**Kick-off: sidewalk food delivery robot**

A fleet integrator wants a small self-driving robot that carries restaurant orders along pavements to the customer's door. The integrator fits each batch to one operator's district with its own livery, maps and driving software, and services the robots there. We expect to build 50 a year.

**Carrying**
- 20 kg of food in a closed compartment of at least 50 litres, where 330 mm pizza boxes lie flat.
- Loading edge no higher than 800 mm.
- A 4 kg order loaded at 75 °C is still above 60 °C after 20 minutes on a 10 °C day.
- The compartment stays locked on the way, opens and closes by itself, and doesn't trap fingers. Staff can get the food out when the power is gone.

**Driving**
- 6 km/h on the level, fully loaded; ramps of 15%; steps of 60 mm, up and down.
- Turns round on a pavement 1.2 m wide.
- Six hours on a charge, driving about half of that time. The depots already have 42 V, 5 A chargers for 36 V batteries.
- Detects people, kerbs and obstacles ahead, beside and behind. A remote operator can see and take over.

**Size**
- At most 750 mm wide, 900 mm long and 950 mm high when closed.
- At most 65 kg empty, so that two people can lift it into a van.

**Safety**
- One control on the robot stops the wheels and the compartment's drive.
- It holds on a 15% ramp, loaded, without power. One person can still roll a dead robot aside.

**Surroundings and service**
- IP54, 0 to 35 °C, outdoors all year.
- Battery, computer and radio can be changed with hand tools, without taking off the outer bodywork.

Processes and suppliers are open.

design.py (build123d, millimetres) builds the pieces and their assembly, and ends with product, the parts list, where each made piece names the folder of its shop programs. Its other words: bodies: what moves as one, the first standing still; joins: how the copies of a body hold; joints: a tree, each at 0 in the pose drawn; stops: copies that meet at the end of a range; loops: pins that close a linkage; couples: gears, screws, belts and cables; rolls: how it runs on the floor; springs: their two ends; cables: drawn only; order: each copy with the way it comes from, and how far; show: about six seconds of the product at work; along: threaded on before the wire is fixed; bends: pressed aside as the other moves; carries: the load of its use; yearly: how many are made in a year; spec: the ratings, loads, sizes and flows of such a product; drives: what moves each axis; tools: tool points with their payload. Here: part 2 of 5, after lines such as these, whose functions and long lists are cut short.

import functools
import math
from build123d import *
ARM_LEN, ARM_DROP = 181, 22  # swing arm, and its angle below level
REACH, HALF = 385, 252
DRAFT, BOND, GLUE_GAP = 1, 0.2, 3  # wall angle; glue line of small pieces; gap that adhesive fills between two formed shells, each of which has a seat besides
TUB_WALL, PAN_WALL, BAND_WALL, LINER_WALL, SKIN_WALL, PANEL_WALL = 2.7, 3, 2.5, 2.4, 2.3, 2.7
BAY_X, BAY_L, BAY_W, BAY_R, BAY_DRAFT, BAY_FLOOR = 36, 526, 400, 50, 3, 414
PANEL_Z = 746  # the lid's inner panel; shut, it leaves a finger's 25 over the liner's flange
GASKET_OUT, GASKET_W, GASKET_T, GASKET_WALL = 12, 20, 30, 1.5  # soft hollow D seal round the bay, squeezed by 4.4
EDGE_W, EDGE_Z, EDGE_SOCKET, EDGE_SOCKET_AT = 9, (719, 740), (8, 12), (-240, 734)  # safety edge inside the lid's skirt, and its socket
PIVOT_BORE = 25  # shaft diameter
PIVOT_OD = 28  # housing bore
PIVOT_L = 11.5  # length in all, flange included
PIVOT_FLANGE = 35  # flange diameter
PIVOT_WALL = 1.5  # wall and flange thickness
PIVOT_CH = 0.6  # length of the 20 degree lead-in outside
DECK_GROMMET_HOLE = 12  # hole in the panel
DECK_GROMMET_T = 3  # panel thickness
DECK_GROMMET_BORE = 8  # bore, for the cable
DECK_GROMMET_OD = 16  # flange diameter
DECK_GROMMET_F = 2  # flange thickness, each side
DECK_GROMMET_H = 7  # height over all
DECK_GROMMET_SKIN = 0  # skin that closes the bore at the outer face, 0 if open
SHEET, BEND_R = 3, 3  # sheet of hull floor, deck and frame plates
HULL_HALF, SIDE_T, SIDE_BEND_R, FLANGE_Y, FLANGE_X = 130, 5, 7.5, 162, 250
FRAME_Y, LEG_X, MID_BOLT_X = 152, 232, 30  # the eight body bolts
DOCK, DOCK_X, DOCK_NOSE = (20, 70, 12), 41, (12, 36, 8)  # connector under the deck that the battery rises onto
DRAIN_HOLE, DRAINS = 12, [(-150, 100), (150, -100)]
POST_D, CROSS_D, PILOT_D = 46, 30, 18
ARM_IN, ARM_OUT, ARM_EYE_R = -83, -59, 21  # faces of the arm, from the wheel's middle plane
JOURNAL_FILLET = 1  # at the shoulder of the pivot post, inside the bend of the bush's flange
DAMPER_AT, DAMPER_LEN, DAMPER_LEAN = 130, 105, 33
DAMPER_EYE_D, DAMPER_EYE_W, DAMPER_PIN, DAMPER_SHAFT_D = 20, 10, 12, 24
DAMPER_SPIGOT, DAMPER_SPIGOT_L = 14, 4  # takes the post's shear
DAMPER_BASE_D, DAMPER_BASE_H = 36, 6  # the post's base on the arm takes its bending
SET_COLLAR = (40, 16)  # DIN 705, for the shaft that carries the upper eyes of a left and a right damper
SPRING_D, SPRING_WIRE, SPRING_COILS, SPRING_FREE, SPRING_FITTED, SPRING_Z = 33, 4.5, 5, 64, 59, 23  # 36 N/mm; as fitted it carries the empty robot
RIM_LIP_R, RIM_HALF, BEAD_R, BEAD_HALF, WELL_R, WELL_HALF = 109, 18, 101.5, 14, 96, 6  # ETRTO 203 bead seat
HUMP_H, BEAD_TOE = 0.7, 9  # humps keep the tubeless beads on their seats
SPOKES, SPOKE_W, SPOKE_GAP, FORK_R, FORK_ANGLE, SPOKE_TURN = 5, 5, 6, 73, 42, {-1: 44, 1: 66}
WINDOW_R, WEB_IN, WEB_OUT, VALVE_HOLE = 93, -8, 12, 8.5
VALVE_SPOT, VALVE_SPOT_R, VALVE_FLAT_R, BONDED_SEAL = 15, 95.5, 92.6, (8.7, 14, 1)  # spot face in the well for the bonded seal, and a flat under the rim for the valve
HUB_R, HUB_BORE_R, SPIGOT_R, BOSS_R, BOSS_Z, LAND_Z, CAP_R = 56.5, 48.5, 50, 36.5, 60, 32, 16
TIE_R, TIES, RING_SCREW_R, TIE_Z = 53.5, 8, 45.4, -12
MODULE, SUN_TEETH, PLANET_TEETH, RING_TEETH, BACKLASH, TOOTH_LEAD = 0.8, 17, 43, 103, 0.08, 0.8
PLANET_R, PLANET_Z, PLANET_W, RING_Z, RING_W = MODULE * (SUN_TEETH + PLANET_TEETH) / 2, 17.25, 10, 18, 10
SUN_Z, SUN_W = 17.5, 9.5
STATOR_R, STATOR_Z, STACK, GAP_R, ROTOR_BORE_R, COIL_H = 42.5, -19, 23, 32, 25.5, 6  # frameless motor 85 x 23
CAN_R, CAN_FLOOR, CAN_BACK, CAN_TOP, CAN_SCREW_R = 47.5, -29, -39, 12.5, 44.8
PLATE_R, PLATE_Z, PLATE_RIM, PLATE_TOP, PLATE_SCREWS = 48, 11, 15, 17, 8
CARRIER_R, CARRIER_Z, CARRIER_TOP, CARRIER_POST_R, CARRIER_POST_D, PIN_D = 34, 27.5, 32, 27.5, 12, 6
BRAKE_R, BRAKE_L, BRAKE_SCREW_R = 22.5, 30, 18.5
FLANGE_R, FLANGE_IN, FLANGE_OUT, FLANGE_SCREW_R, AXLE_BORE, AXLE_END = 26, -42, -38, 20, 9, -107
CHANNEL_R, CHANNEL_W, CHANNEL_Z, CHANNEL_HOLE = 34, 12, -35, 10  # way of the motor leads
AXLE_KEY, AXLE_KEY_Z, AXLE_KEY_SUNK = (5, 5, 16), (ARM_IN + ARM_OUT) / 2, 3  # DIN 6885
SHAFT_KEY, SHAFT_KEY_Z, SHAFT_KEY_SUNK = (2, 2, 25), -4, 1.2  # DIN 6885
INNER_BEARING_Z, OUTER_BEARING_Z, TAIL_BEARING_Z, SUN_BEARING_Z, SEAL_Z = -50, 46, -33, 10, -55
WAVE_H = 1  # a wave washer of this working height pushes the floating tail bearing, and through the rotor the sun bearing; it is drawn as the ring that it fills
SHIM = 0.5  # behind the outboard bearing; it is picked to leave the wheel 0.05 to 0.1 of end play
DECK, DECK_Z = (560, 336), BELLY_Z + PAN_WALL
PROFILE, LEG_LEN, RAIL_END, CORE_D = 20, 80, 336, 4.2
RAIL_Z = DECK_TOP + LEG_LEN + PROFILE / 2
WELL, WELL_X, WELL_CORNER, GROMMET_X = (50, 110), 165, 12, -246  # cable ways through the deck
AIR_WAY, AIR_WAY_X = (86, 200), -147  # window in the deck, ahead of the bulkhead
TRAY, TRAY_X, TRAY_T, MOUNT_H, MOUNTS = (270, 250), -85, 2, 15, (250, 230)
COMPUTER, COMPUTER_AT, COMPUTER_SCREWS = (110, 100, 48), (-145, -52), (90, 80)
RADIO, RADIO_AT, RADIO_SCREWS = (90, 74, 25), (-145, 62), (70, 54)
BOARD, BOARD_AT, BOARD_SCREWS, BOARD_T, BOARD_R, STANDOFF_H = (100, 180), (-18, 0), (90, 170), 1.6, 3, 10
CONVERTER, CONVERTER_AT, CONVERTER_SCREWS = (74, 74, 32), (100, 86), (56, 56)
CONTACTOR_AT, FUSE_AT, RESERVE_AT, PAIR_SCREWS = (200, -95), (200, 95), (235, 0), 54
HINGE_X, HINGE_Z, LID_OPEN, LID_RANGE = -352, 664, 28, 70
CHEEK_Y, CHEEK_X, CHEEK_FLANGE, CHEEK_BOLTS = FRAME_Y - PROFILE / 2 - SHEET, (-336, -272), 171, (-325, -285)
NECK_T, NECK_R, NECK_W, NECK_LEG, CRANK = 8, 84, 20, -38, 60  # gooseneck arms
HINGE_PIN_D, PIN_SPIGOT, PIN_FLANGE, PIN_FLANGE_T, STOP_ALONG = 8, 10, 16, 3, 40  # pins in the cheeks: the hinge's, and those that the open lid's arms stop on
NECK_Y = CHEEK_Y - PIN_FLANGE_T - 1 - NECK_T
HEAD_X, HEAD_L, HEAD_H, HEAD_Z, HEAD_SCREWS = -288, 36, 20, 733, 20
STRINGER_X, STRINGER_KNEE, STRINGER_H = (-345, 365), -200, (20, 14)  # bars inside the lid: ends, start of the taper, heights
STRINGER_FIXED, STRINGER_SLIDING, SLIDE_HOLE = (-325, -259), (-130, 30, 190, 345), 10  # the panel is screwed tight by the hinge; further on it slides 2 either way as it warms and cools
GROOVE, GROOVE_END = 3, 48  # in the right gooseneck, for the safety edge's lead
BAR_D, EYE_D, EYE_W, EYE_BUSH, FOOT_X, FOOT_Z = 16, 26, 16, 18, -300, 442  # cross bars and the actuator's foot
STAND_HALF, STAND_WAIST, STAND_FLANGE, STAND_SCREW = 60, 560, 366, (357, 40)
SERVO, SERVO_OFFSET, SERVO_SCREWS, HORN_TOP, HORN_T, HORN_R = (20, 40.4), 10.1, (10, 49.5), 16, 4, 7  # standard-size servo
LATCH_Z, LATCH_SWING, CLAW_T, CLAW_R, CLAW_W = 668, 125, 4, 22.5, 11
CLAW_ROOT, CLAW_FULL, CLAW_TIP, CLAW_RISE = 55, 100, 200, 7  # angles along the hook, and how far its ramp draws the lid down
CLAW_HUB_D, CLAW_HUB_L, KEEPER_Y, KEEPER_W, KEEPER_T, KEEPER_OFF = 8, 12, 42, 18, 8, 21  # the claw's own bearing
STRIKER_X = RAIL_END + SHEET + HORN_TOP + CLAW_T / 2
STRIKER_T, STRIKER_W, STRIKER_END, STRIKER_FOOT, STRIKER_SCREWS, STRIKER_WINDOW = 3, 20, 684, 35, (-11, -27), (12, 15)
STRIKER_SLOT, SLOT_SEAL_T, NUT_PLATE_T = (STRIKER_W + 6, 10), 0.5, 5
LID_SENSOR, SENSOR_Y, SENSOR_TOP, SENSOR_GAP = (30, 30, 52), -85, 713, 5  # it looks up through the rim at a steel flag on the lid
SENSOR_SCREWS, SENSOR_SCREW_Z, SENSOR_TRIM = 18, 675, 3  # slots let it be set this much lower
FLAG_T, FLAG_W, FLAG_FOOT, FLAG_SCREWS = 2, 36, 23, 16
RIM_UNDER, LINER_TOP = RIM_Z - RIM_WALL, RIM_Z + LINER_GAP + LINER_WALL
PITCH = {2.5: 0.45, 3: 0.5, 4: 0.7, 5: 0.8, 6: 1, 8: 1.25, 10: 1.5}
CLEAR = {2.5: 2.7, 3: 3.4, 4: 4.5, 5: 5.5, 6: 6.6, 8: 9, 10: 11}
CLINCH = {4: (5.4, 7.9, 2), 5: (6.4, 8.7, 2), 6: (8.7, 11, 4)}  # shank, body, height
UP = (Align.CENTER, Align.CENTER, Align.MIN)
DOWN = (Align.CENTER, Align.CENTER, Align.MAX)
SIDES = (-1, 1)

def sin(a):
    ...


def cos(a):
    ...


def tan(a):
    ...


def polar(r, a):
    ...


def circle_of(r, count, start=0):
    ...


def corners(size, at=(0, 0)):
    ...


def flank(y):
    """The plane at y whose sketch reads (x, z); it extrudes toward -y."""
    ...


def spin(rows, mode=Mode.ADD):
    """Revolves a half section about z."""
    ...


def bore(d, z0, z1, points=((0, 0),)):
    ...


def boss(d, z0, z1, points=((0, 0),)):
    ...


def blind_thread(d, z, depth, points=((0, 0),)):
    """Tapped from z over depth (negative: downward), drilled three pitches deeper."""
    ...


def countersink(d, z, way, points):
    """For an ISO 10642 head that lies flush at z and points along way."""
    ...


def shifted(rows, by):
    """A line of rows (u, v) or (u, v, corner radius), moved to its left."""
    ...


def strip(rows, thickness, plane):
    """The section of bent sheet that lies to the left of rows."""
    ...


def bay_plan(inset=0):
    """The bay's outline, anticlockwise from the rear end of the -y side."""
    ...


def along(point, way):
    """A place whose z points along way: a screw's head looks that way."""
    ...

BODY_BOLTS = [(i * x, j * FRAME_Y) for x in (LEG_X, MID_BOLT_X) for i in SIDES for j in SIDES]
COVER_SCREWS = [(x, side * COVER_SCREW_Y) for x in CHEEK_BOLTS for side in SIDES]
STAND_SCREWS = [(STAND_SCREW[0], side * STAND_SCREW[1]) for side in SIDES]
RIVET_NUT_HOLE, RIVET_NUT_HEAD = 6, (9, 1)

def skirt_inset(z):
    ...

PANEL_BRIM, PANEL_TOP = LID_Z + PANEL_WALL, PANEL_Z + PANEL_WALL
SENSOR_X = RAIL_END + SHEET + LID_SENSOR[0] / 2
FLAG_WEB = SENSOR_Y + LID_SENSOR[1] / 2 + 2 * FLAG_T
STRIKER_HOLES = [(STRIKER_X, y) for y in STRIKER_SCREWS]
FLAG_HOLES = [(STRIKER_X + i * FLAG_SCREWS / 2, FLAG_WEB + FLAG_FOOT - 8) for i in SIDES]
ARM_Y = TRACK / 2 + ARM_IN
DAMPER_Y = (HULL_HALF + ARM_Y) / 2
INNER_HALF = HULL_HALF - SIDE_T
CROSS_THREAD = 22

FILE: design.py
def make_cross_member():
    with BuildPart() as member:
        boss(CROSS_D, -INNER_HALF, INNER_HALF)
        for end in SIDES:
            blind_thread(10, end * INNER_HALF, -end * CROSS_THREAD)
    return member.part


# ==== Suspension

POST_LEN = ARM_Y - PIVOT_WALL - HULL_HALF
JOURNAL_R, JOURNAL_END = PIVOT_BORE / 2 - 0.03, POST_LEN + ARM_OUT - ARM_IN + 2 * PIVOT_WALL + 0.3
PIVOT_POST = [(5.5, -3.5), (PILOT_D / 2 - 0.1, -3.5, 0.5), (PILOT_D / 2 - 0.1, 0), (POST_D / 2, 0, 0.5), (POST_D / 2, POST_LEN, 1),
              (JOURNAL_R, POST_LEN), (JOURNAL_R, JOURNAL_END, 0.7), (5.5, JOURNAL_END)]
STUD_LEN = DAMPER_Y - HULL_HALF - DAMPER_EYE_W / 2 - 0.2
STUD_END = STUD_LEN + DAMPER_EYE_W + 0.4
DAMPER_POST = [(4.2, -DAMPER_SPIGOT_L), (DAMPER_SPIGOT / 2 - 0.015, -DAMPER_SPIGOT_L, 0.4), (DAMPER_SPIGOT / 2 - 0.015, 0), (DAMPER_BASE_D / 2, 0, 0.5), (DAMPER_BASE_D / 2, DAMPER_BASE_H),
               (8, STUD_LEN), (DAMPER_PIN / 2 - 0.04, STUD_LEN), (DAMPER_PIN / 2 - 0.04, STUD_END, 0.4), (4.2, STUD_END)]

SHAFT_HALF, SHAFT_THREAD, SHAFT_R = HULL_HALF + STUD_END, 22, DAMPER_SHAFT_D / 2 - 0.04  # the play lets it bow without bending the walls; soft sealant closes it
SHAFT_END = [(DAMPER_SHAFT_D / 2, HULL_HALF + STUD_LEN - 10), *[(r, HULL_HALF + z, *more) for r, z, *more in DAMPER_POST[5:-1]], (0, SHAFT_HALF)]


def damper_shaft_rows(radius):
    end = [(min(r, radius), *rest) for r, *rest in SHAFT_END]
    return [*[(r, -z, *more) for r, z, *more in end[::-1]], *end]


def make_damper_shaft():  # passes through both sides of the hull: it takes the dampers' bending, and the walls only their shear
    with BuildPart() as shaft:
        spin(damper_shaft_rows(SHAFT_R))
        for end in SIDES:
            blind_thread(8, end * SHAFT_HALF, -end * SHAFT_THREAD)
    return shaft.part


def make_pivot_post():
    with BuildPart() as post:
        spin(PIVOT_POST)
        shoulder = post.faces().filter_by(Plane.XY).sort_by(Axis.Z)[-2]
        fillet(shoulder.inner_wires()[0].edges(), JOURNAL_FILLET)
    return post.part


def make_damper_post():
    with BuildPart() as post:
        spin(DAMPER_POST)
    return post.part


def arm_outline():
    lean = 90 - math.degrees(math.asin((POST_D / 2 - ARM_EYE_R) / ARM_LEN))
    near, far = polar(ARM_EYE_R, lean), Vector(-ARM_LEN, 0) + polar(POST_D / 2, lean)
    with BuildSketch() as outline:
        with BuildLine():
            ThreePointArc((near.X, -near.Y), (ARM_EYE_R, 0), near)
            Line(near, far)
            ThreePointArc(far, (-ARM_LEN - POST_D / 2, 0), (far.X, -far.Y))
            Line((far.X, -far.Y), (near.X, -near.Y))
        make_face()
    return outline.sketch


AXLE_SEAT, POST_SEAT, ARM_DAMPER_HOLE = 20, DAMPER_SPIGOT_L + 0.5, [(DAMPER_AT - ARM_LEN, 0)]
AXLE_KEYWAY = AXLE_SEAT / 2 + AXLE_KEY[1] - AXLE_KEY_SUNK + 0.3


def make_swing_arm():
    """The axle is at the origin and the pivot on -x; one shape serves all four corners."""
    with BuildPart() as arm:
        extrude(Pos(0, 0, ARM_IN) * arm_outline(), ARM_OUT - ARM_IN, dir=(0, 0, 1))
        bore(AXLE_SEAT, ARM_IN, ARM_OUT)
        chamfer(arm.edges().filter_by(Plane.XY), 0.5)
        bore(PIVOT_OD, ARM_IN, ARM_OUT, [(-ARM_LEN, 0)])
        chamfer(arm.edges(Select.LAST).filter_by(GeomType.CIRCLE), PIVOT_WALL)  # clears the bend of the bush's flange
        with Locations((0, 0, ARM_IN)):
            Box(AXLE_KEYWAY, AXLE_KEY[0], ARM_OUT - ARM_IN, align=(Align.MIN, Align.CENTER, Align.MIN), mode=Mode.SUBTRACT)
        bore(8, ARM_IN, ARM_OUT, ARM_DAMPER_HOLE)
        bore(DAMPER_SPIGOT, ARM_IN, ARM_IN + POST_SEAT, ARM_DAMPER_HOLE)
    return arm.part


def make_spring():
    with BuildPart() as spring:
        boss(SPRING_D, 0, SPRING_FITTED)
        bore(SPRING_D - 2 * SPRING_WIRE, 0, SPRING_FITTED)
    return spring.part


# ==== Wheel and geared hub motor; each half section runs anticlockwise in (r, z)

SLIP, PILOT, PRESS, SEAT = 0.02, 0.05, 0.015, 0.007  # on the radius; by SEAT a bearing's housing is N7 (under) or H7 (over), and a standing shaft g6
HUMP_R = BEAD_R + HUMP_H
WHEEL = [(100, -RIM_HALF), (RIM_LIP_R, -RIM_HALF, 1), (RIM_LIP_R, -BEAD_HALF), (BEAD_R, -BEAD_HALF), (BEAD_R, -BEAD_TOE), (HUMP_R, HUMP_H - BEAD_TOE),
         (HUMP_R, -WELL_HALF, HUMP_H), (WELL_R, -WELL_HALF), (WELL_R, WELL_HALF), (HUMP_R, WELL_HALF, HUMP_H),
         (HUMP_R, BEAD_TOE - HUMP_H), (BEAD_R, BEAD_TOE), (BEAD_R, BEAD_HALF), (RIM_LIP_R, BEAD_HALF), (RIM_LIP_R, RIM_HALF, 1), (100, RIM_HALF),
         (WINDOW_R + 1, WEB_OUT), (SPIGOT_R, WEB_OUT, 0.3), (SPIGOT_R, WEB_OUT - 2.5), (HUB_BORE_R, WEB_OUT - 2.5),
         (HUB_BORE_R, WEB_IN + 2.5), (SPIGOT_R, WEB_IN + 2.5), (SPIGOT_R, WEB_IN, 0.3), (WINDOW_R + 1, WEB_IN)]
OUTER_COVER = [(HUB_BORE_R, WEB_OUT - 2, 0.3), (SPIGOT_R - PILOT, WEB_OUT - 2, 0.3), (SPIGOT_R - PILOT, WEB_OUT), (HUB_R, WEB_OUT), (HUB_R, LAND_Z - 6), (HUB_R - 6, LAND_Z),
               (BOSS_R + 4, LAND_Z), (BOSS_R, LAND_Z + 7), (BOSS_R, BOSS_Z, 2), (13, BOSS_Z, 0.4), (13, OUTER_BEARING_Z + 9), (16 - SEAT, OUTER_BEARING_Z + 9),
               (16 - SEAT, OUTER_BEARING_Z - 1, 0.5), (25, OUTER_BEARING_Z - 1), (CARRIER_R + 1.5, CARRIER_TOP + 1), (CARRIER_R + 1.5, RING_Z + RING_W), (HUB_BORE_R, RING_Z + RING_W)]
INNER_COVER = [(16.5, SEAL_Z, 0.4), (22, SEAL_Z, 1), (22, -50), (46, -46), (50.5, -41), (50.5, TIE_Z), (HUB_R, TIE_Z, 0.4), (HUB_R, WEB_IN), (SPIGOT_R - PILOT, WEB_IN),
               (SPIGOT_R - PILOT, WEB_IN + 2, 0.3), (HUB_BORE_R, WEB_IN + 2, 0.3), (HUB_BORE_R, -39), (44, FLANGE_IN - 1), (18.5 - SEAT, FLANGE_IN - 1, 0.5),
               (18.5 - SEAT, INNER_BEARING_Z), (16.5, INNER_BEARING_Z)]
HUB_CAP = [(0, BOSS_Z - 4), (13 + 0.04, BOSS_Z - 4, 0.5), (13 + 0.04, BOSS_Z), (CAP_R, BOSS_Z), (CAP_R, BOSS_Z + 3, 1), (0, BOSS_Z + 3)]
AXLE_THREAD, AXLE_SHOULDER, AXLE_RELIEF = 16, ARM_IN + 1.5, 3
THRUST_WASHER = (21, 37, 3)  # spreads the pull of the axle's nut, which is tightened to 80 N m, over the arm
AXLE_COLLAR = ARM_OUT + THRUST_WASHER[2]
STUB_AXLE = [(AXLE_BORE / 2, AXLE_END), (AXLE_THREAD / 2, AXLE_END, 1.2), (AXLE_THREAD / 2, AXLE_SHOULDER - AXLE_RELIEF), (6.9, AXLE_SHOULDER - AXLE_RELIEF), (6.9, AXLE_SHOULDER),
             (AXLE_SEAT / 2 - SLIP / 2, AXLE_SHOULDER, 0.5), (AXLE_SEAT / 2 - SLIP / 2, AXLE_COLLAR), (12.5 - SEAT, AXLE_COLLAR, 0.5), (12.5 - SEAT, FLANGE_IN - 1), (14, FLANGE_IN - 1), (14, FLANGE_IN),
             (FLANGE_R - SLIP, FLANGE_IN), (FLANGE_R - SLIP, FLANGE_OUT, 0.3), (AXLE_BORE / 2, FLANGE_OUT, 2)]
TAIL_FLOOR = TAIL_BEARING_Z - WAVE_H
MOTOR_CAN = [(5, FLANGE_OUT), (FLANGE_R, FLANGE_OUT), (FLANGE_R, CAN_BACK, 0.3), (30, CAN_BACK), (CAN_R, CAN_FLOOR - 4), (CAN_R, CAN_TOP), (STATOR_R, CAN_TOP, 0.3), (STATOR_R, STATOR_Z),
             (STATOR_R - 1.5, STATOR_Z), (STATOR_R - 1.5, CAN_FLOOR), (6.5 + SEAT, CAN_FLOOR, 0.3), (6.5 + SEAT, TAIL_FLOOR), (5, TAIL_FLOOR)]
GEAR_PLATE = [(11 + SEAT, PLATE_Z, 0.3), (STATOR_R - SLIP, PLATE_Z, 0.3), (STATOR_R - SLIP, CAN_TOP), (PLATE_R, CAN_TOP), (PLATE_R, PLATE_RIM), (41.5, PLATE_RIM), (41.5, PLATE_TOP, 0.3),
              (10, PLATE_TOP), (10, SUN_BEARING_Z + 6), (11 + SEAT, SUN_BEARING_Z + 6)]
CARRIER = [(0, PLATE_TOP), (CARRIER_R, PLATE_TOP), (CARRIER_R, CARRIER_TOP, 0.4), (14, CARRIER_TOP), (9.5, OUTER_BEARING_Z - 4), (9.5, OUTER_BEARING_Z - SHIM),
           (7.5 - SEAT, OUTER_BEARING_Z - SHIM), (7.5 - SEAT, OUTER_BEARING_Z + 9, 0.5), (0, OUTER_BEARING_Z + 9)]
ROTOR_TOP, CUP_END, CUP_WEB = STATOR_Z + STACK + 2, STATOR_Z - 5, 2
ROTOR_CUP = [(BRAKE_R + 1, CUP_END), (ROTOR_BORE_R - SLIP, CUP_END, 0.4), (ROTOR_BORE_R - SLIP, ROTOR_TOP), (28, ROTOR_TOP), (28, ROTOR_TOP + 1.5), (6.5, ROTOR_TOP + 1.5),
             (6.5, SUN_BEARING_Z), (4, SUN_BEARING_Z, 0.3), (4, CUP_WEB), (BRAKE_R + 1, CUP_WEB)]
SUN_TIP, PLANET_TIP, RING_TIP = MODULE * (SUN_TEETH / 2 + 1), MODULE * (PLANET_TEETH / 2 + 1), MODULE * (RING_TEETH / 2 - 0.8)
SUN_SHAFT = [(0, TAIL_BEARING_Z), (3, TAIL_BEARING_Z, 0.4), (3, TAIL_BEARING_Z + 5), (4 - SLIP, TAIL_BEARING_Z + 5, 0.3), (4 - SLIP, CUP_WEB - 1), (4 + PRESS, CUP_WEB), (4 + PRESS, SUN_BEARING_Z),
             (5, SUN_BEARING_Z, 0.3), (5, SUN_BEARING_Z + 6), (5.75, SUN_BEARING_Z + 6), (5.75, SUN_Z), (SUN_TIP, SUN_Z), (SUN_TIP, SUN_Z + SUN_W), (0, SUN_Z + SUN_W)]
PLANET = [(5 - SEAT, 0, 0.3), (PLANET_TIP, 0, TOOTH_LEAD), (PLANET_TIP, PLANET_W, TOOTH_LEAD), (5 - SEAT, PLANET_W, 0.3)]  # the needle cup's seat is 10 N6
RING_GEAR = [(RING_TIP, RING_Z, TOOTH_LEAD), (HUB_BORE_R - PILOT, RING_Z, 0.3), (HUB_BORE_R - PILOT, RING_Z + RING_W, 0.5), (RING_TIP, RING_Z + RING_W)]

TIE_HOLES, RING_HOLES = circle_of(TIE_R, TIES), circle_of(RING_SCREW_R, SPOKES, 180 / SPOKES)
CAN_HOLES, FLANGE_HOLES, BRAKE_HOLES = circle_of(CAN_SCREW_R, PLATE_SCREWS), circle_of(FLANGE_SCREW_R, 6, 30), circle_of(BRAKE_SCREW_R, 3, 60)
PIN_HOLES, POST_HOLES = circle_of(PLANET_R, 3), circle_of(CARRIER_POST_R, 3, 60)
TIE_THREAD, CAN_THREAD, VALVE_ANGLE = 7.5, 7, 180 / SPOKES
VALVE_PLACE = Plane(polar(VALVE_SPOT_R, VALVE_ANGLE), x_dir=(0, 0, 1), z_dir=polar(1, VALVE_ANGLE)).location


def teeth_points(count, inner, outer, thicker):
    """For each involute tooth: foot, three points of one flank, and the same back down the other. The first lies on +x."""
    pitch = MODULE * count / 2
    base = pitch * cos(20)

    def half_angle(r):
        roll = math.acos(min(base / r, 1))
        return math.degrees((math.pi * MODULE / 2 + thicker) / (2 * pitch) + tan(20) - math.radians(20) - math.tan(roll) + roll)
    start = max(base, inner)
    radii = [inner] * (start > inner) + [start, (start + outer) / 2, outer]
    return [[polar(r, k * 360 / count + way * half_angle(r)) for way in SIDES for r in radii[::-way]] for k in range(count)]


def toothed(teeth):
    edges = []
    for tooth, following in zip(teeth, teeth[1:] + teeth[:1]):
        up, down = tooth[:len(tooth) // 2], tooth[len(tooth) // 2:]
        edges += [Edge.make_three_point_arc(*up[-3:]), Edge.make_line(up[-1], down[0]), Edge.make_three_point_arc(*down[:3]), Edge.make_line(down[-1], following[0])]
        edges += [Edge.make_line(*up[:2]), Edge.make_line(*down[-2:])] if len(up) > 3 else []
    return Face(Wire(edges))


def spur(count):
    return toothed(teeth_points(count, MODULE * (count / 2 - 1.25), MODULE * (count / 2 + 1), -BACKLASH))


def ring_gaps():
    return teeth_points(RING_TEETH, RING_TIP, MODULE * (RING_TEETH / 2 + 1.25), BACKLASH)


def tooth_lead(tip, z, outward, up):
    """Chamfers the ends of the teeth at z, so that they find their mates."""
    r, height = tip - outward * TOOTH_LEAD, TOOTH_LEAD + 0.5
    spin([(r, z), (r + outward * height, z), (r + outward * height, z + up * height)], Mode.SUBTRACT)


def spoke_windows():
    """The ten openings between the five forked twin spokes."""
    middle = (SPOKE_GAP + SPOKE_W) / 2
    fork = Vector(FORK_R, middle) + polar(30, FORK_ANGLE)
    bar = strip(shifted([(HUB_BORE_R, middle), (FORK_R, middle, 12), (fork.X, fork.Y)], -SPOKE_W / 2), SPOKE_W, Plane.XY)
    with BuildSketch() as windows:
        Circle(WINDOW_R)
        Circle(HUB_R, mode=Mode.SUBTRACT)
        with PolarLocations(0, SPOKES):
            add([bar, bar.mirror(Plane.XZ)], mode=Mode.SUBTRACT)
        fillet(windows.vertices().filter_by(lambda v: min(abs(math.hypot(v.X, v.Y) - r) for r in (HUB_R, WINDOW_R)) < 0.01 and abs(v.Y) > 0.01), 2.7)
        with PolarLocations(VALVE_FLAT_R, SPOKES, VALVE_ANGLE):
            Rectangle(2, 20, align=(Align.MIN, Align.CENTER), mode=Mode.SUBTRACT)
    return windows.sketch


def make_wheel():
    with BuildPart() as wheel:
        spin(WHEEL)
        extrude(spoke_windows(), RIM_HALF, both=True, mode=Mode.SUBTRACT)
        bore(CLEAR[3], WEB_IN, WEB_OUT, TIE_HOLES)
        with Locations(VALVE_PLACE):
            Cylinder(VALVE_HOLE / 2, 14, mode=Mode.SUBTRACT)
            Cylinder(VALVE_SPOT / 2, RIM_LIP_R - VALVE_SPOT_R, align=UP, mode=Mode.SUBTRACT)
    return wheel.part


def make_outer_cover():
    with BuildPart() as cover:
        spin(OUTER_COVER)
        blind_thread(3, WEB_OUT, TIE_THREAD, TIE_HOLES)
        bore(CLEAR[3], RING_Z + RING_W, LAND_Z, RING_HOLES)
    return cover.part


def make_inner_cover():
    with BuildPart() as cover:
        spin(INNER_COVER)
        bore(CLEAR[3], TIE_Z, WEB_IN, TIE_HOLES)
    return cover.part


def make_hub_cap():
    with BuildPart() as cap:
        spin(HUB_CAP)
    return cap.part


def key_seat(key, z, floor):
    """A closed keyway on the +x side of a shaft."""
    with BuildSketch(Plane.YZ.offset(floor)) as seat:
        with Locations((0, z)):
            SlotOverall(key[2], key[0], rotation=90)
    extrude(seat.sketch, key[1], mode=Mode.SUBTRACT)


def make_axle():
    with BuildPart() as axle:
        spin(STUB_AXLE)
        bore(CLEAR[4], FLANGE_IN, FLANGE_OUT, FLANGE_HOLES)
        countersink(4, FLANGE_IN, 1, FLANGE_HOLES)
        key_seat(AXLE_KEY, AXLE_KEY_Z, AXLE_SEAT / 2 - AXLE_KEY_SUNK)
    return axle.part


def make_motor_can():
    with BuildPart() as can:
        spin(MOTOR_CAN)
        with BuildSketch(Plane.XY.offset(CHANNEL_Z)):
            SlotCenterPoint((CHANNEL_R / 2, 0), (CHANNEL_R, 0), CHANNEL_W)
        extrude(amount=CAN_BACK - CHANNEL_Z, mode=Mode.SUBTRACT)
        bore(CHANNEL_HOLE, CAN_BACK, CAN_FLOOR, [(CHANNEL_R, 0)])
        bore(4, FLANGE_OUT, CAN_FLOOR, FLANGE_HOLES)
        bore(3, FLANGE_OUT, CAN_FLOOR, BRAKE_HOLES)
        blind_thread(2.5, CAN_TOP, -CAN_THREAD, CAN_HOLES)
    return can.part


def make_gear_plate():
    with BuildPart() as plate:
        spin(GEAR_PLATE)
        bore(CLEAR[2.5], CAN_TOP, PLATE_RIM, CAN_HOLES)
        bore(PIN_D - 2 * PRESS, PLATE_Z, PLATE_TOP, PIN_HOLES)
        bore(4, PLATE_Z, PLATE_TOP, POST_HOLES)
    return plate.part


def make_carrier():
    with BuildPart() as carrier:
        spin(CARRIER)
        bore(2 * CARRIER_R, PLATE_TOP, CARRIER_Z)
        boss(CARRIER_POST_D, PLATE_TOP, CARRIER_Z, POST_HOLES)
        bore(PIN_D + SLIP, CARRIER_Z, CARRIER_TOP, PIN_HOLES)
        bore(CLEAR[4], PLATE_TOP, CARRIER_TOP, POST_HOLES)
        countersink(4, CARRIER_TOP, -1, POST_HOLES)
    return carrier.part


SHAFT_KEYWAY = 4 + SHAFT_KEY[1] - SHAFT_KEY_SUNK + 0.2


def hub_keyway(z0, z1):
    with Locations((0, 0, z0)):
        Box(SHAFT_KEYWAY, SHAFT_KEY[0], z1 - z0, align=(Align.MIN, Align.CENTER, Align.MIN), mode=Mode.SUBTRACT)


def make_rotor_cup():
    with BuildPart() as cup:
        spin(ROTOR_CUP)
        hub_keyway(CUP_WEB, SUN_BEARING_Z)
    return cup.part


def make_sun_shaft():
    with BuildPart() as shaft:
        spin(SUN_SHAFT)
        bore(2 * SUN_TIP, SUN_Z, SUN_Z + SUN_W)
        extrude(Pos(0, 0, SUN_Z) * spur(SUN_TEETH), SUN_W, dir=(0, 0, 1))
        key_seat(SHAFT_KEY, SHAFT_KEY_Z, 4 - SHAFT_KEY_SUNK)
    return shaft.part


def make_planet():
    with BuildPart() as planet:
        extrude(spur(PLANET_TEETH), PLANET_W, dir=(0, 0, 1))
        bore(2 * PLANET[0][0], 0, PLANET_W)
        chamfer(planet.edges().filter_by(GeomType.CIRCLE).filter_by(lambda e: e.is_closed), PLANET[0][2])
        tooth_lead(PLANET_TIP, 0, 1, 1)
        tooth_lead(PLANET_TIP, PLANET_W, 1, -1)
    return planet.part


def make_ring_gear():
    with BuildPart() as ring:
        spin([(0, RING_Z), *RING_GEAR[1:3], (0, RING_Z + RING_W)])
        extrude(Pos(0, 0, RING_Z) * toothed(ring_gaps()), RING_W, dir=(0, 0, 1), mode=Mode.SUBTRACT)
        tooth_lead(RING_TIP, RING_Z, -1, 1)
        bore(3, RING_Z, RING_Z + RING_W, RING_HOLES)
    return ring.part


# ==== Deck and frame

MOUNT_HOLES = corners(MOUNTS, (TRAY_X, 0))
CONVERTER_PLACES = [(CONVERTER_AT[0], side * CONVERTER_AT[1]) for side in SIDES]
CONVERTER_HOLES = [p for at in [*CONVERTER_PLACES, RESERVE_AT] for p in corners(CONVERTER_SCREWS, at)]
PAIR_HOLES = [(x + i * PAIR_SCREWS / 2, y) for x, y in (CONTACTOR_AT, FUSE_AT) for i in SIDES]
DOCK_HOLES = [(DOCK_X, i * PAIR_SCREWS / 2) for i in SIDES]
UNIT_HOLES = corners(COMPUTER_SCREWS, COMPUTER_AT) + corners(RADIO_SCREWS, RADIO_AT)
BOARD_FIXINGS = corners(BOARD_SCREWS) + [(i * BOARD_SCREWS[0] / 2, 0) for i in SIDES]
BOARD_HOLES = [(BOARD_AT[0] + x, BOARD_AT[1] + y) for x, y in BOARD_FIXINGS]
PROFILE_THREAD = 19


def make_deck():
    with BuildPart() as deck:
        with BuildSketch():
            RectangleRounded(*DECK, 30)
            with Locations((WELL_X, 0)):
                RectangleRounded(*WELL, WELL_CORNER, mode=Mode.SUBTRACT)
            with Locations((GROMMET_X, 0)):
                Circle(DECK_GROMMET_HOLE / 2, mode=Mode.SUBTRACT)
            with Locations((AIR_WAY_X, 0)):
                RectangleRounded(*AIR_WAY, 20, mode=Mode.SUBTRACT)
        extrude(amount=SHEET)
        bore(CLEAR[6], 0, SHEET, BODY_BOLTS[:4])
        bore(CLINCH[6][0], 0, SHEET, BODY_BOLTS[4:])
        bore(CLINCH[4][0], 0, SHEET, CONVERTER_HOLES + PAIR_HOLES)
        bore(CLEAR[4], 0, SHEET, MOUNT_HOLES + DOCK_HOLES)
    return deck.part


def make_electronics_tray():
    with BuildPart() as tray:
        with BuildSketch():
            with Locations((TRAY_X, 0)):
                RectangleRounded(*TRAY, 8)
        extrude(amount=TRAY_T)
        bore(CLEAR[4], 0, TRAY_T, MOUNT_HOLES + UNIT_HOLES)
        bore(4.2, 0, TRAY_T, BOARD_HOLES)
    return tray.part


def make_control_board():
    with BuildPart() as board:
        with BuildSketch():
            RectangleRounded(*BOARD, BOARD_R)
        extrude(amount=BOARD_T)
        bore(3.2, 0, BOARD_T, BOARD_FIXINGS)
    return board.part


def profile_points():
    """20 x 20 profile with four 6 mm T-slots."""
    h = PROFILE / 2
    slot = [(3, h), (3, h - 1.8), (5.5, h - 1.8), (5.5, 6.8), (3, 4.3)]
    quarter = [(h, h), *slot, *[(-x, y) for x, y in slot[::-1]]]
    return [(x * cos(a) - y * sin(a), x * sin(a) + y * cos(a)) for a in range(0, 360, 90) for x, y in quarter]


def profile(z0, z1):
    with BuildSketch(Plane.XY.offset(z0)) as section:
        Polygon(*profile_points(), align=None)
        Circle(CORE_D / 2, mode=Mode.SUBTRACT)
    extrude(section.sketch, z1 - z0)


def make_leg():
    with BuildPart() as leg:
        profile(0, LEG_LEN)
        blind_thread(6, 0, PROFILE_THREAD)
        blind_thread(6, LEG_LEN, -PROFILE_THREAD)
    return leg.part


def make_rail():
    """Along z; its y points up in the robot."""
    with BuildPart() as rail:
        profile(-RAIL_END, RAIL_END)
        blind_thread(6, RAIL_END, -PROFILE_THREAD)
        with Locations(*[Location((0, 0, end * LEG_X), (90, 0, 0)) for end in SIDES]):
            Cylinder(CLEAR[6] / 2, PROFILE, mode=Mode.SUBTRACT)
        with Locations(*[Location((0, 0, x), (0, 90, 0)) for x in CHEEK_BOLTS]):
            Cylinder(CLEAR[5] / 2, PROFILE, mode=Mode.SUBTRACT)
    return rail.part


LEG_W = NECK_W - 2
LID_STOP = Vector(HINGE_X, HINGE_Z) + polar(STOP_ALONG, NECK_LEG + LID_RANGE) + polar((LEG_W + HINGE_PIN_D) / 2, NECK_LEG + LID_RANGE + 90)
CHEEK_PINS = [(HINGE_X, HINGE_Z), (LID_STOP.X, LID_STOP.Y)]


def hinge_cheek(side):
    front, rear = CHEEK_X
    foot, knee = RAIL_Z - PROFILE / 2, RIM_UNDER - 20
    with BuildPart() as cheek:
        with BuildSketch(flank(CHEEK_Y + SHEET)) as web:
            Polygon((front, foot), (rear, foot), (rear, knee), (front, knee), (HINGE_X - 12, HINGE_Z + 9), (HINGE_X - 12, HINGE_Z - 10), (front, HINGE_Z - 80), align=None)
            fillet(web.vertices().group_by(Axis.X)[0], 8)
            with Locations((FOOT_X, FOOT_Z)):
                Circle(3.1, mode=Mode.SUBTRACT)
            with Locations(*[(x, RAIL_Z) for x in CHEEK_BOLTS]):
                Circle(CLEAR[5] / 2, mode=Mode.SUBTRACT)
        extrude(amount=SHEET)
        flange = [(CHEEK_Y + SHEET, knee), (CHEEK_Y + SHEET, RIM_UNDER - SHEET, BEND_R), (CHEEK_FLANGE, RIM_UNDER - SHEET)]
        extrude(strip(flange, SHEET, Plane.YZ.offset(front)), rear - front, dir=(1, 0, 0))
        with BuildSketch(flank(CHEEK_Y + SHEET)):
            with Locations(*CHEEK_PINS):
                Circle(PIN_SPIGOT / 2)
        extrude(amount=SHEET, mode=Mode.SUBTRACT)
        bore(CLINCH[4][0], RIM_UNDER - SHEET, RIM_UNDER, [p for p in COVER_SCREWS if p[1] > 0])
        if side < 0:
            mirror(about=Plane.XZ, mode=Mode.REPLACE)
    return cheek.part


def make_left_hinge_cheek():
    return hinge_cheek(-1)


def make_right_hinge_cheek():
    return hinge_cheek(1)

SERVO_HOLES = corners(SERVO_SCREWS, (0, LATCH_Z - SERVO_OFFSET))
KEEPER_HOLES = [(side * KEEPER_Y, 0) for side in SIDES]
SENSOR_HOLES = [(SENSOR_Y + i * SENSOR_SCREWS / 2, SENSOR_SCREW_Z) for i in SIDES]


def make_latch_stand():
    foot, knee, base = RAIL_Z - PROFILE / 2, RIM_UNDER - 15, FRAME_Y + PROFILE / 2
    half = [(base, foot), (base, foot + PROFILE + 5), (STAND_HALF, STAND_WAIST), (STAND_HALF, knee)]
    with BuildPart() as stand:
        with BuildSketch(Plane.YZ.offset(RAIL_END)):
            Polygon(*half, *[(-y, z) for y, z in half[::-1]], align=None)
            wing, low = SENSOR_Y - LID_SENSOR[1] / 2 - 2, SENSOR_TOP - LID_SENSOR[2]
            Polygon((-STAND_HALF, low), (-STAND_HALF, knee - 4), (wing, knee - 4), (wing, low), align=None)  # carries the lid sensor
            with Locations(*[(y, z - SENSOR_TRIM / 2) for y, z in SENSOR_HOLES]):
                SlotCenterToCenter(SENSOR_TRIM, CLEAR[4], rotation=90, mode=Mode.SUBTRACT)
            with BuildSketch(mode=Mode.SUBTRACT) as window:
                Polygon((-115, foot + 25), (115, foot + 25), (30, STAND_WAIST - 15), (-30, STAND_WAIST - 15), align=None)
                fillet(window.vertices(), 10)
            with Locations((0, LATCH_Z - SERVO_OFFSET)):
                Rectangle(SERVO[0] + 0.6, SERVO[1] + 0.6, mode=Mode.SUBTRACT)
            with Locations(*SERVO_HOLES):
                Circle(1.5, mode=Mode.SUBTRACT)
            with Locations(*[(side * FRAME_Y, RAIL_Z) for side in SIDES]):
                Circle(CLEAR[6] / 2, mode=Mode.SUBTRACT)
            with Locations(*[(y, LATCH_Z) for y, _ in KEEPER_HOLES]):
                Circle(CLEAR[5] / 2, mode=Mode.SUBTRACT)
        extrude(amount=SHEET)
        flange = [(RAIL_END + SHEET, knee), (RAIL_END + SHEET, RIM_UNDER - SHEET, BEND_R), (STAND_FLANGE, RIM_UNDER - SHEET)]
        extrude(strip(flange, SHEET, Plane.XZ), STAND_HALF, both=True)
        with Locations((STRIKER_X - STRIKER_SLOT[0] / 2, 0, RIM_UNDER)):
            Box(40, STRIKER_SLOT[1] + 2, SHEET, align=(Align.MIN, Align.CENTER, Align.MAX), mode=Mode.SUBTRACT)
        bore(CLINCH[4][0], RIM_UNDER - SHEET, RIM_UNDER, STAND_SCREWS)
    return stand.part


# ==== Lid hinge and latch

CRANK_AT = polar(CRANK, NECK_LEG)
CRANK_HOLE = [(CRANK_AT.X, CRANK_AT.Y)]
HEAD_HOLES = [(HEAD_X - HINGE_X + i * HEAD_SCREWS / 2, HEAD_Z - HINGE_Z) for i in SIDES]
HINGE_BUSH, HEAD_HOLE = 10, 6.2
PIN_FOOT, PIN_END = 0.3 - SHEET, CHEEK_Y - NECK_Y + 1
HINGE_PIN = [(2.5, PIN_FOOT), (PIN_SPIGOT / 2 - 0.01, PIN_FOOT, 0.3), (PIN_SPIGOT / 2 - 0.01, 0), (PIN_FLANGE / 2, 0), (PIN_FLANGE / 2, PIN_FLANGE_T, 0.3),
             (HINGE_PIN_D / 2 - 0.015, PIN_FLANGE_T), (HINGE_PIN_D / 2 - 0.015, PIN_END, 0.5), (2.5, PIN_END)]


def make_hinge_pin():  # its spigot stands in the cheek, and a screw from outside draws its flange down
    with BuildPart() as pin:
        spin(HINGE_PIN)
    return pin.part


def hinge_arm(outer):
    """A gooseneck about the hinge at its origin, lying flat; outer is the face that looks at the cheek."""
    with BuildPart() as arm:
        with BuildSketch():
            SlotArc(Edge.make_three_point_arc(*[polar(NECK_R, a) for a in (NECK_LEG, 0, 50)]), NECK_W)
            SlotCenterPoint(polar(NECK_R / 2, NECK_LEG), polar(NECK_R, NECK_LEG), LEG_W)
            Circle(10)
            with Locations(CRANK_AT):
                Circle(13)
            with Locations((HEAD_X - HINGE_X, HEAD_Z - HINGE_Z)):
                RectangleRounded(HEAD_L, HEAD_H, 4)
        extrude(amount=NECK_T)
        bore(HINGE_BUSH, 0, NECK_T)
        bore(CLEAR[6], 0, NECK_T, CRANK_HOLE)
        countersink(6, outer, -1 if outer else 1, CRANK_HOLE)
        bore(6, 0, NECK_T, HEAD_HOLES)
    return arm.part


def make_left_hinge_arm():
    return hinge_arm(NECK_T)


def groove_outline():
    """Follows the gooseneck from its head, and runs out at its elbow."""
    with BuildSketch() as groove:
        SlotArc(Edge.make_three_point_arc(*[polar(NECK_R, a) for a in (NECK_LEG - 9, 0, GROOVE_END)]), GROOVE)
    return groove.sketch


def make_right_hinge_arm():  # the safety edge's lead is bedded flush in its groove, so that the seal wipes over it
    with BuildPart() as arm:
        add(hinge_arm(0))
        extrude(groove_outline(), GROOVE, dir=(0, 0, 1), mode=Mode.SUBTRACT)
    return arm.part


STRINGER_THREAD = 10


def make_lid_stringer():
    """Carries the lid from the hinge arm to the far end; about the hinge, lying flat"""
    (front, rear), (high, low) = STRINGER_X, STRINGER_H
    sole, lug = PANEL_TOP, HEAD_Z - HEAD_H / 2
    rows = [(front, sole), (HEAD_X - HEAD_L / 2, sole), (HEAD_X - HEAD_L / 2, lug), (HEAD_X + HEAD_L / 2, lug), (HEAD_X + HEAD_L / 2, sole), (rear, sole),
            (rear, sole + low), (STRINGER_KNEE, sole + high), (HEAD_X - HEAD_L, sole + high), (front, sole + low)]
    with BuildPart() as stringer:
        with BuildSketch() as outline:
            Polygon(*[(x - HINGE_X, z - HINGE_Z) for x, z in rows], align=None)
            fillet(outline.vertices().group_by(Axis.Y)[0], 4)
        extrude(amount=NECK_T)
        bore(HEAD_HOLE, 0, NECK_T, HEAD_HOLES)
        with Locations(*[Location((x - HINGE_X, sole - HINGE_Z, NECK_T / 2), (-90, 0, 0)) for x in STRINGER_FIXED + STRINGER_SLIDING]):
            Cylinder(2, STRINGER_THREAD, align=UP, mode=Mode.SUBTRACT)
            Cylinder((4 - PITCH[4]) / 2, STRINGER_THREAD + 3 * PITCH[4], align=UP, mode=Mode.SUBTRACT)
    return stringer.part


SLIDE_FLANGE, SLIDE_SPIGOT = 1.5, PANEL_WALL + 0.2
SLIDE_BUSH = [(2.15, -SLIDE_FLANGE), (9, -SLIDE_FLANGE), (9, 0, 0.3), (3, 0), (3, SLIDE_SPIGOT), (2.15, SLIDE_SPIGOT)]


def make_slide_bush():  # its screw clamps it to the stringer; the panel lies free on its flange
    with BuildPart() as bush:
        spin(SLIDE_BUSH)
    return bush.part


BAR_THREAD = 14


def cross_bar(half):
    with BuildPart() as bar:
        boss(BAR_D, -half, half)
        for end in SIDES:
            blind_thread(6, end * half, -end * BAR_THREAD)
    return bar.part


def make_crank_bar():
    return cross_bar(NECK_Y)


def make_foot_bar():
    return cross_bar(CHEEK_Y)


EYE_PLAY = 1.2  # end play of each actuator eye; the sawn bar and sleeves take up 1 at worst
SLEEVE_D, SLEEVE_WALL, SLEEVE_START = 20, 1.5, (EYE_W + EYE_PLAY) / 2


def sleeve(half):  # keeps the actuator's eye in the middle of its bar
    with BuildPart() as tube:
        boss(SLEEVE_D, SLEEVE_START, half)
        bore(SLEEVE_D - 2 * SLEEVE_WALL, SLEEVE_START, half)
    return tube.part


def make_crank_sleeve():
    return sleeve(NECK_Y)


def make_foot_sleeve():
    return sleeve(CHEEK_Y)


def make_striker_nut_plate():  # bonded inside the lid
    with BuildPart() as plate:
        with BuildSketch():
            with Locations((STRIKER_X, sum(STRIKER_SCREWS) / 2)):
                RectangleRounded(28, 100, 4)
        extrude(amount=NUT_PLATE_T)
        bore(4, 0, NUT_PLATE_T, STRIKER_HOLES + FLAG_HOLES)
    return plate.part


def make_striker():
    rows = [(-STRIKER_FOOT, PANEL_Z - STRIKER_T), (-STRIKER_T / 2, PANEL_Z - STRIKER_T, STRIKER_T), (-STRIKER_T / 2, STRIKER_END)]
    with BuildPart() as striker:
        extrude(strip(rows, STRIKER_T, Plane.YZ.offset(STRIKER_X)), STRIKER_W / 2, both=True)
        bore(CLEAR[4], PANEL_Z - STRIKER_T, PANEL_Z, STRIKER_HOLES)
        with Locations((STRIKER_X, 0, LATCH_Z + CLAW_R - 0.3)):
            Box(STRIKER_WINDOW[0], 2 * STRIKER_T, STRIKER_WINDOW[1], align=UP, mode=Mode.SUBTRACT)  # the claw passes through
    return striker.part


def make_sensor_flag():  # mild steel, and as large as the sensor's standard target
    top, low = PANEL_Z - FLAG_T, SENSOR_TOP + SENSOR_GAP
    rows = [(SENSOR_Y - LID_SENSOR[1] / 2 - 2, low), (FLAG_WEB, low, 2 * FLAG_T), (FLAG_WEB, top, FLAG_T), (FLAG_WEB + FLAG_FOOT, top)]
    with BuildPart() as flag:
        extrude(strip(rows, FLAG_T, Plane.YZ.offset(SENSOR_X)), FLAG_W / 2, both=True)
        bore(CLEAR[4], top, PANEL_Z, FLAG_HOLES)
    return flag.part


HORN_HOLES = [(i * HORN_R, 0) for i in SIDES]


def make_claw():
    """Drawn shut, lying flat. Its ramp draws the lid onto the gasket; behind that the hook is an arc about the axis, which a pull cannot turn"""
    back, tip = CLAW_R + CLAW_W, CLAW_R + CLAW_RISE
    with BuildPart() as claw:
        with BuildSketch() as outline:
            with BuildLine():
                ThreePointArc(*[polar(back, a) for a in (CLAW_ROOT, CLAW_FULL, CLAW_TIP)])
                ThreePointArc(polar(back, CLAW_TIP), polar((back + tip) / 2, CLAW_TIP + 3.5), polar(tip, CLAW_TIP))
                ThreePointArc(polar(tip, CLAW_TIP), polar(CLAW_R + CLAW_RISE / 2, (CLAW_FULL + CLAW_TIP) / 2), polar(CLAW_R, CLAW_FULL))
                ThreePointArc(*[polar(CLAW_R, a) for a in (CLAW_FULL, 80, CLAW_ROOT)])
                Line(polar(CLAW_R, CLAW_ROOT), polar(back, CLAW_ROOT))
            make_face()
            Circle(13)
            SlotCenterPoint(polar((back - 5) / 2, CLAW_ROOT), polar(back - 5, CLAW_ROOT), 9.6)
            fillet(outline.vertices().sort_by_distance(polar(CLAW_R, CLAW_ROOT + 12))[0], 2)
        extrude(amount=CLAW_T)
        bore(4, 0, CLAW_T)
        bore(CLEAR[3], 0, CLAW_T, HORN_HOLES)
        countersink(3, CLAW_T, -1, HORN_HOLES)
    return claw.part


CLAW_HUB = [(2.15, 0), (CLAW_HUB_D / 2 - 0.03, 0), (CLAW_HUB_D / 2 - 0.03, CLAW_HUB_L, 0.3), (2.15, CLAW_HUB_L)]
KEEPER_SLEEVE_D, KEEPER_SLEEVE_WALL = 10, 2


def make_claw_hub():
    with BuildPart() as hub:
        spin(CLAW_HUB)
    return hub.part


def make_keeper():  # the claw's hub turns in it, so that a pull on the lid passes the servo by
    with BuildPart() as keeper:
        with BuildSketch():
            SlotCenterToCenter(2 * KEEPER_Y, KEEPER_W)
        extrude(amount=KEEPER_T)
        bore(CLAW_HUB_D, 0, KEEPER_T)
        bore(5, 0, KEEPER_T, KEEPER_HOLES)
    return keeper.part


def make_keeper_sleeve():
    with BuildPart() as tube:
        boss(KEEPER_SLEEVE_D, 0, KEEPER_OFF)
        bore(KEEPER_SLEEVE_D - 2 * KEEPER_SLEEVE_WALL, 0, KEEPER_OFF)
    return tube.part


# ==== Standard parts

def hexagon(across, z0, z1, mode=Mode.ADD):
    with BuildSketch(Plane.XY.offset(z0)) as section:
        RegularPolygon(across / 2, 6, major_radius=False)
    extrude(section.sketch, z1 - z0, mode=mode)


@functools.cache
def make_screw(kind, d, length):
    """ISO 4762 cap, ISO 7380 button or ISO 10642 countersunk."""
    cap, button = {2.5: 4.5, 3: 5.5, 4: 7, 5: 8.5, 6: 10, 8: 13, 10: 16}[d] / 2, {2.5: 4.7, 3: 5.7, 4: 7.6, 5: 9.5, 6: 10.5, 8: 14, 10: 17.5}[d] / 2
    head = {"ISO4762": [(d / 2, 0), (cap, 0), (cap, d, 0.1 * d), (0, d)],
            "ISO7380": [(d / 2, 0), (button, 0), (button, 0.08 * d), (0.78 * button, 0.34 * d), (0.4 * d, 0.55 * d), (0, 0.55 * d)],
            "ISO10642": [(d / 2, -0.62 * d), (1.12 * d, 0), (0, 0)]}[kind]
    with BuildPart() as screw:
        spin([(0, -length), (d / 2, -length, 0.1 * d), *head])
        hexagon((0.8 if kind == "ISO4762" else 0.62) * d, head[-1][1] - 0.4 * d, head[-1][1], Mode.SUBTRACT)
    return screw.part


def make_nut(d, across, height):
    with BuildPart() as nut:
        hexagon(across, 0, height)
        bore(d, 0, height)
    return nut.part


def make_lock_nut(d, across, body, height):
    with BuildPart() as nut:
        hexagon(across, 0, body)
        boss(0.92 * across, body, height)  # collar of the nylon ring
        bore(d, 0, height)
    return nut.part


def make_ring(inside, outside, height):
    with BuildPart() as ring:
        boss(outside, 0, height)
        bore(inside, 0, height)
    return ring.part


def make_seated_ring(inside, outside, height):
    with BuildPart() as ring:
        spin([(inside / 2, 0, 0.3), (outside / 2, 0, 0.3), (outside / 2, height, 0.3), (inside / 2, height, 0.3)])
    return ring.part


def make_clinch_nut(d):
    shank, body, height = CLINCH[d]
    with BuildPart() as nut:
        boss(body, 0, height)
        boss(shank, -0.9, 0)
        bore(d, -0.9, height)
    return nut.part


def make_rivet_nut():
    """Drawn before it is set; the head seats on z = 0."""
    with BuildPart() as nut:
        spin([(2, -10), (2.95, -10, 0.4), (2.95, 0), (RIVET_NUT_HEAD[0] / 2, 0), (RIVET_NUT_HEAD[0] / 2, RIVET_NUT_HEAD[1]), (2.35, RIVET_NUT_HEAD[1]), (2.35, -5.5), (2, -5.5)])
    return nut.part


SET_SCREW = Location((0, SET_COLLAR[0] / 2, SET_COLLAR[1] / 2), (-90, 0, 0))
SET_SCREW_L = (SET_COLLAR[0] - DAMPER_SHAFT_D) // 2


def make_set_collar():
    with BuildPart() as collar:
        add(make_seated_ring(DAMPER_SHAFT_D, *SET_COLLAR))
        with Locations(SET_SCREW):
            Cylinder(4, SET_COLLAR[0] / 2, align=DOWN, mode=Mode.SUBTRACT)
    return collar.part


def make_set_screw():
    with BuildPart() as screw:
        spin([(0, -SET_SCREW_L), (4, -SET_SCREW_L, 0.8), (4, 0), (0, 0)])
        hexagon(4, -4, 0, Mode.SUBTRACT)
    return screw.part


BEARINGS = {6805: (25, 37, 7), 6002: (15, 32, 9), 6900: (10, 22, 6), 686: (6, 13, 5)}


def make_bearing_ring(number, outer):
    inside, outside, width = BEARINGS[number]
    race = inside + 0.32 * (outside - inside)
    return make_seated_ring(race + 0.6, outside, width) if outer else make_seated_ring(inside, race, width)


def make_dowel(d, length):
    with BuildPart() as pin:
        spin([(0, 0), (d / 2, 0, 0.4), (d / 2, length, 0.4), (0, length)])
    return pin.part


def make_key(key):
    with BuildPart() as bar:
        with BuildSketch(Plane.YZ):
            SlotOverall(key[2], key[0], rotation=90)
        extrude(amount=key[1])
    return bar.part


def make_flanged_bush(inside, outside, length, flange, thickness):
    """The flange's inner face is z = 0."""
    with BuildPart() as bush:
        spin([(inside / 2, -thickness, 0.3), (flange / 2, -thickness), (flange / 2, 0), (outside / 2, 0), (outside / 2, length - thickness, 0.3), (inside / 2, length - thickness)])
    return bush.part


def make_shaft_seal():
    with BuildPart() as seal:
        spin([(12.5, 0.8), (14, 0), (16.5, 0, 0.3), (16.5, 4), (15.5, 4), (15.5, 1.2), (14.2, 1.4), (13.6, 3), (12.5, 3)])
    return seal.part


def make_pivot_bush():
    lead = PIVOT_CH * math.tan(math.radians(20))
    with BuildPart() as bush:
        with Locations((0, 0, PIVOT_WALL - PIVOT_L)):
            Cylinder(PIVOT_OD / 2, PIVOT_L, align=(Align.CENTER, Align.CENTER, Align.MIN))
        chamfer(bush.edges().filter_by(GeomType.CIRCLE).sort_by(Axis.Z)[0], PIVOT_CH, lead, reference=bush.faces().filter_by(GeomType.CYLINDER)[0])
        Cylinder(PIVOT_FLANGE / 2, PIVOT_WALL, align=(Align.CENTER, Align.CENTER, Align.MIN))
        Cylinder(PIVOT_BORE / 2, 3 * PIVOT_L, mode=Mode.SUBTRACT)
        fillet(bush.edges().filter_by(GeomType.CIRCLE).group_by(Axis.Z)[-1].sort_by(SortBy.RADIUS)[0], 0.9 * PIVOT_WALL)  # the bend
        with Locations((0, -PIVOT_FLANGE / 2, 0)):
            Box(0.1 + 0.008 * PIVOT_OD, PIVOT_FLANGE, 3 * PIVOT_L, mode=Mode.SUBTRACT)  # the joint
    return bush.part


def make_deck_grommet_grommet():
    with BuildPart() as grommet:
        with Locations((0, 0, DECK_GROMMET_F / 2), (0, 0, -DECK_GROMMET_T - DECK_GROMMET_F / 2)):
            Cylinder(DECK_GROMMET_OD / 2, DECK_GROMMET_F)
        fillet(grommet.edges(), 0.4 * DECK_GROMMET_F)
        with Locations((0, 0, -DECK_GROMMET_T / 2)):
            Cylinder(DECK_GROMMET_HOLE / 2, DECK_GROMMET_T)  # the groove that the panel sits in
        with Locations((0, 0, DECK_GROMMET_F - DECK_GROMMET_SKIN)):
            Cylinder(DECK_GROMMET_BORE / 2, DECK_GROMMET_H - DECK_GROMMET_SKIN, align=(Align.CENTER, Align.CENTER, Align.MAX), mode=Mode.SUBTRACT)
        rims = grommet.edges().filter_by(GeomType.CIRCLE).filter_by(lambda e: abs(e.radius - DECK_GROMMET_BORE / 2) < 0.01).sort_by(Axis.Z)
        fillet(rims[:1] if DECK_GROMMET_SKIN else rims, 0.2 * DECK_GROMMET_F)
    return grommet.part


LIP, LIP_OUT = 1.5, 2.5  # of rubber edges: thickness, and how far they lap the panel


def make_drain():
    """The floor's inner face is z = 0; the bill below is drawn open"""
    r, lap = DRAIN_HOLE / 2, DRAIN_HOLE / 2 + LIP_OUT
    with BuildPart() as drain:
        spin([(r - LIP, 1), (lap - 1, 1), (lap, 0), (r, 0), (r, -SHEET), (r + 1, -SHEET), (r - 1, -SHEET - 4), (2, -SHEET - 11), (1, -SHEET - 11), (r - 2, -SHEET - 4)])
    return drain.part


def make_lid_gasket():
    """Its flat is stuck under the lid's panel, at z = 0."""
    path = bay_plan(-GASKET_OUT)
    with BuildPart() as gasket:
        with BuildSketch(Plane(path.position_at(0), x_dir=(0, 1, 0), z_dir=(1, 0, 0))):
            for wall, mode in ((0, Mode.ADD), (GASKET_WALL, Mode.SUBTRACT)):
                with BuildLine():
                    half, centre = GASKET_W / 2 - wall, GASKET_W / 2 - GASKET_T
                    Polyline((-half, centre), (-half, -wall), (half, -wall), (half, centre))
                    ThreePointArc((half, centre), (0, centre - half), (-half, centre))
                make_face(mode=mode)
        sweep(path=path)
    return gasket.part


def edge_inset(z):
    """Inset of the safety edge's middle: it is stuck inside the panel's wall."""
    return skirt_inset(z) + SKIN_WALL + GLUE_GAP + (PANEL_WALL + EDGE_W / 2) / cos(BAY_DRAFT)


EDGE_SOCKET_PLACE = along((EDGE_SOCKET_AT[0], HALF - edge_inset(EDGE_SOCKET_AT[1]), EDGE_SOCKET_AT[1]), (0, -1, 0))
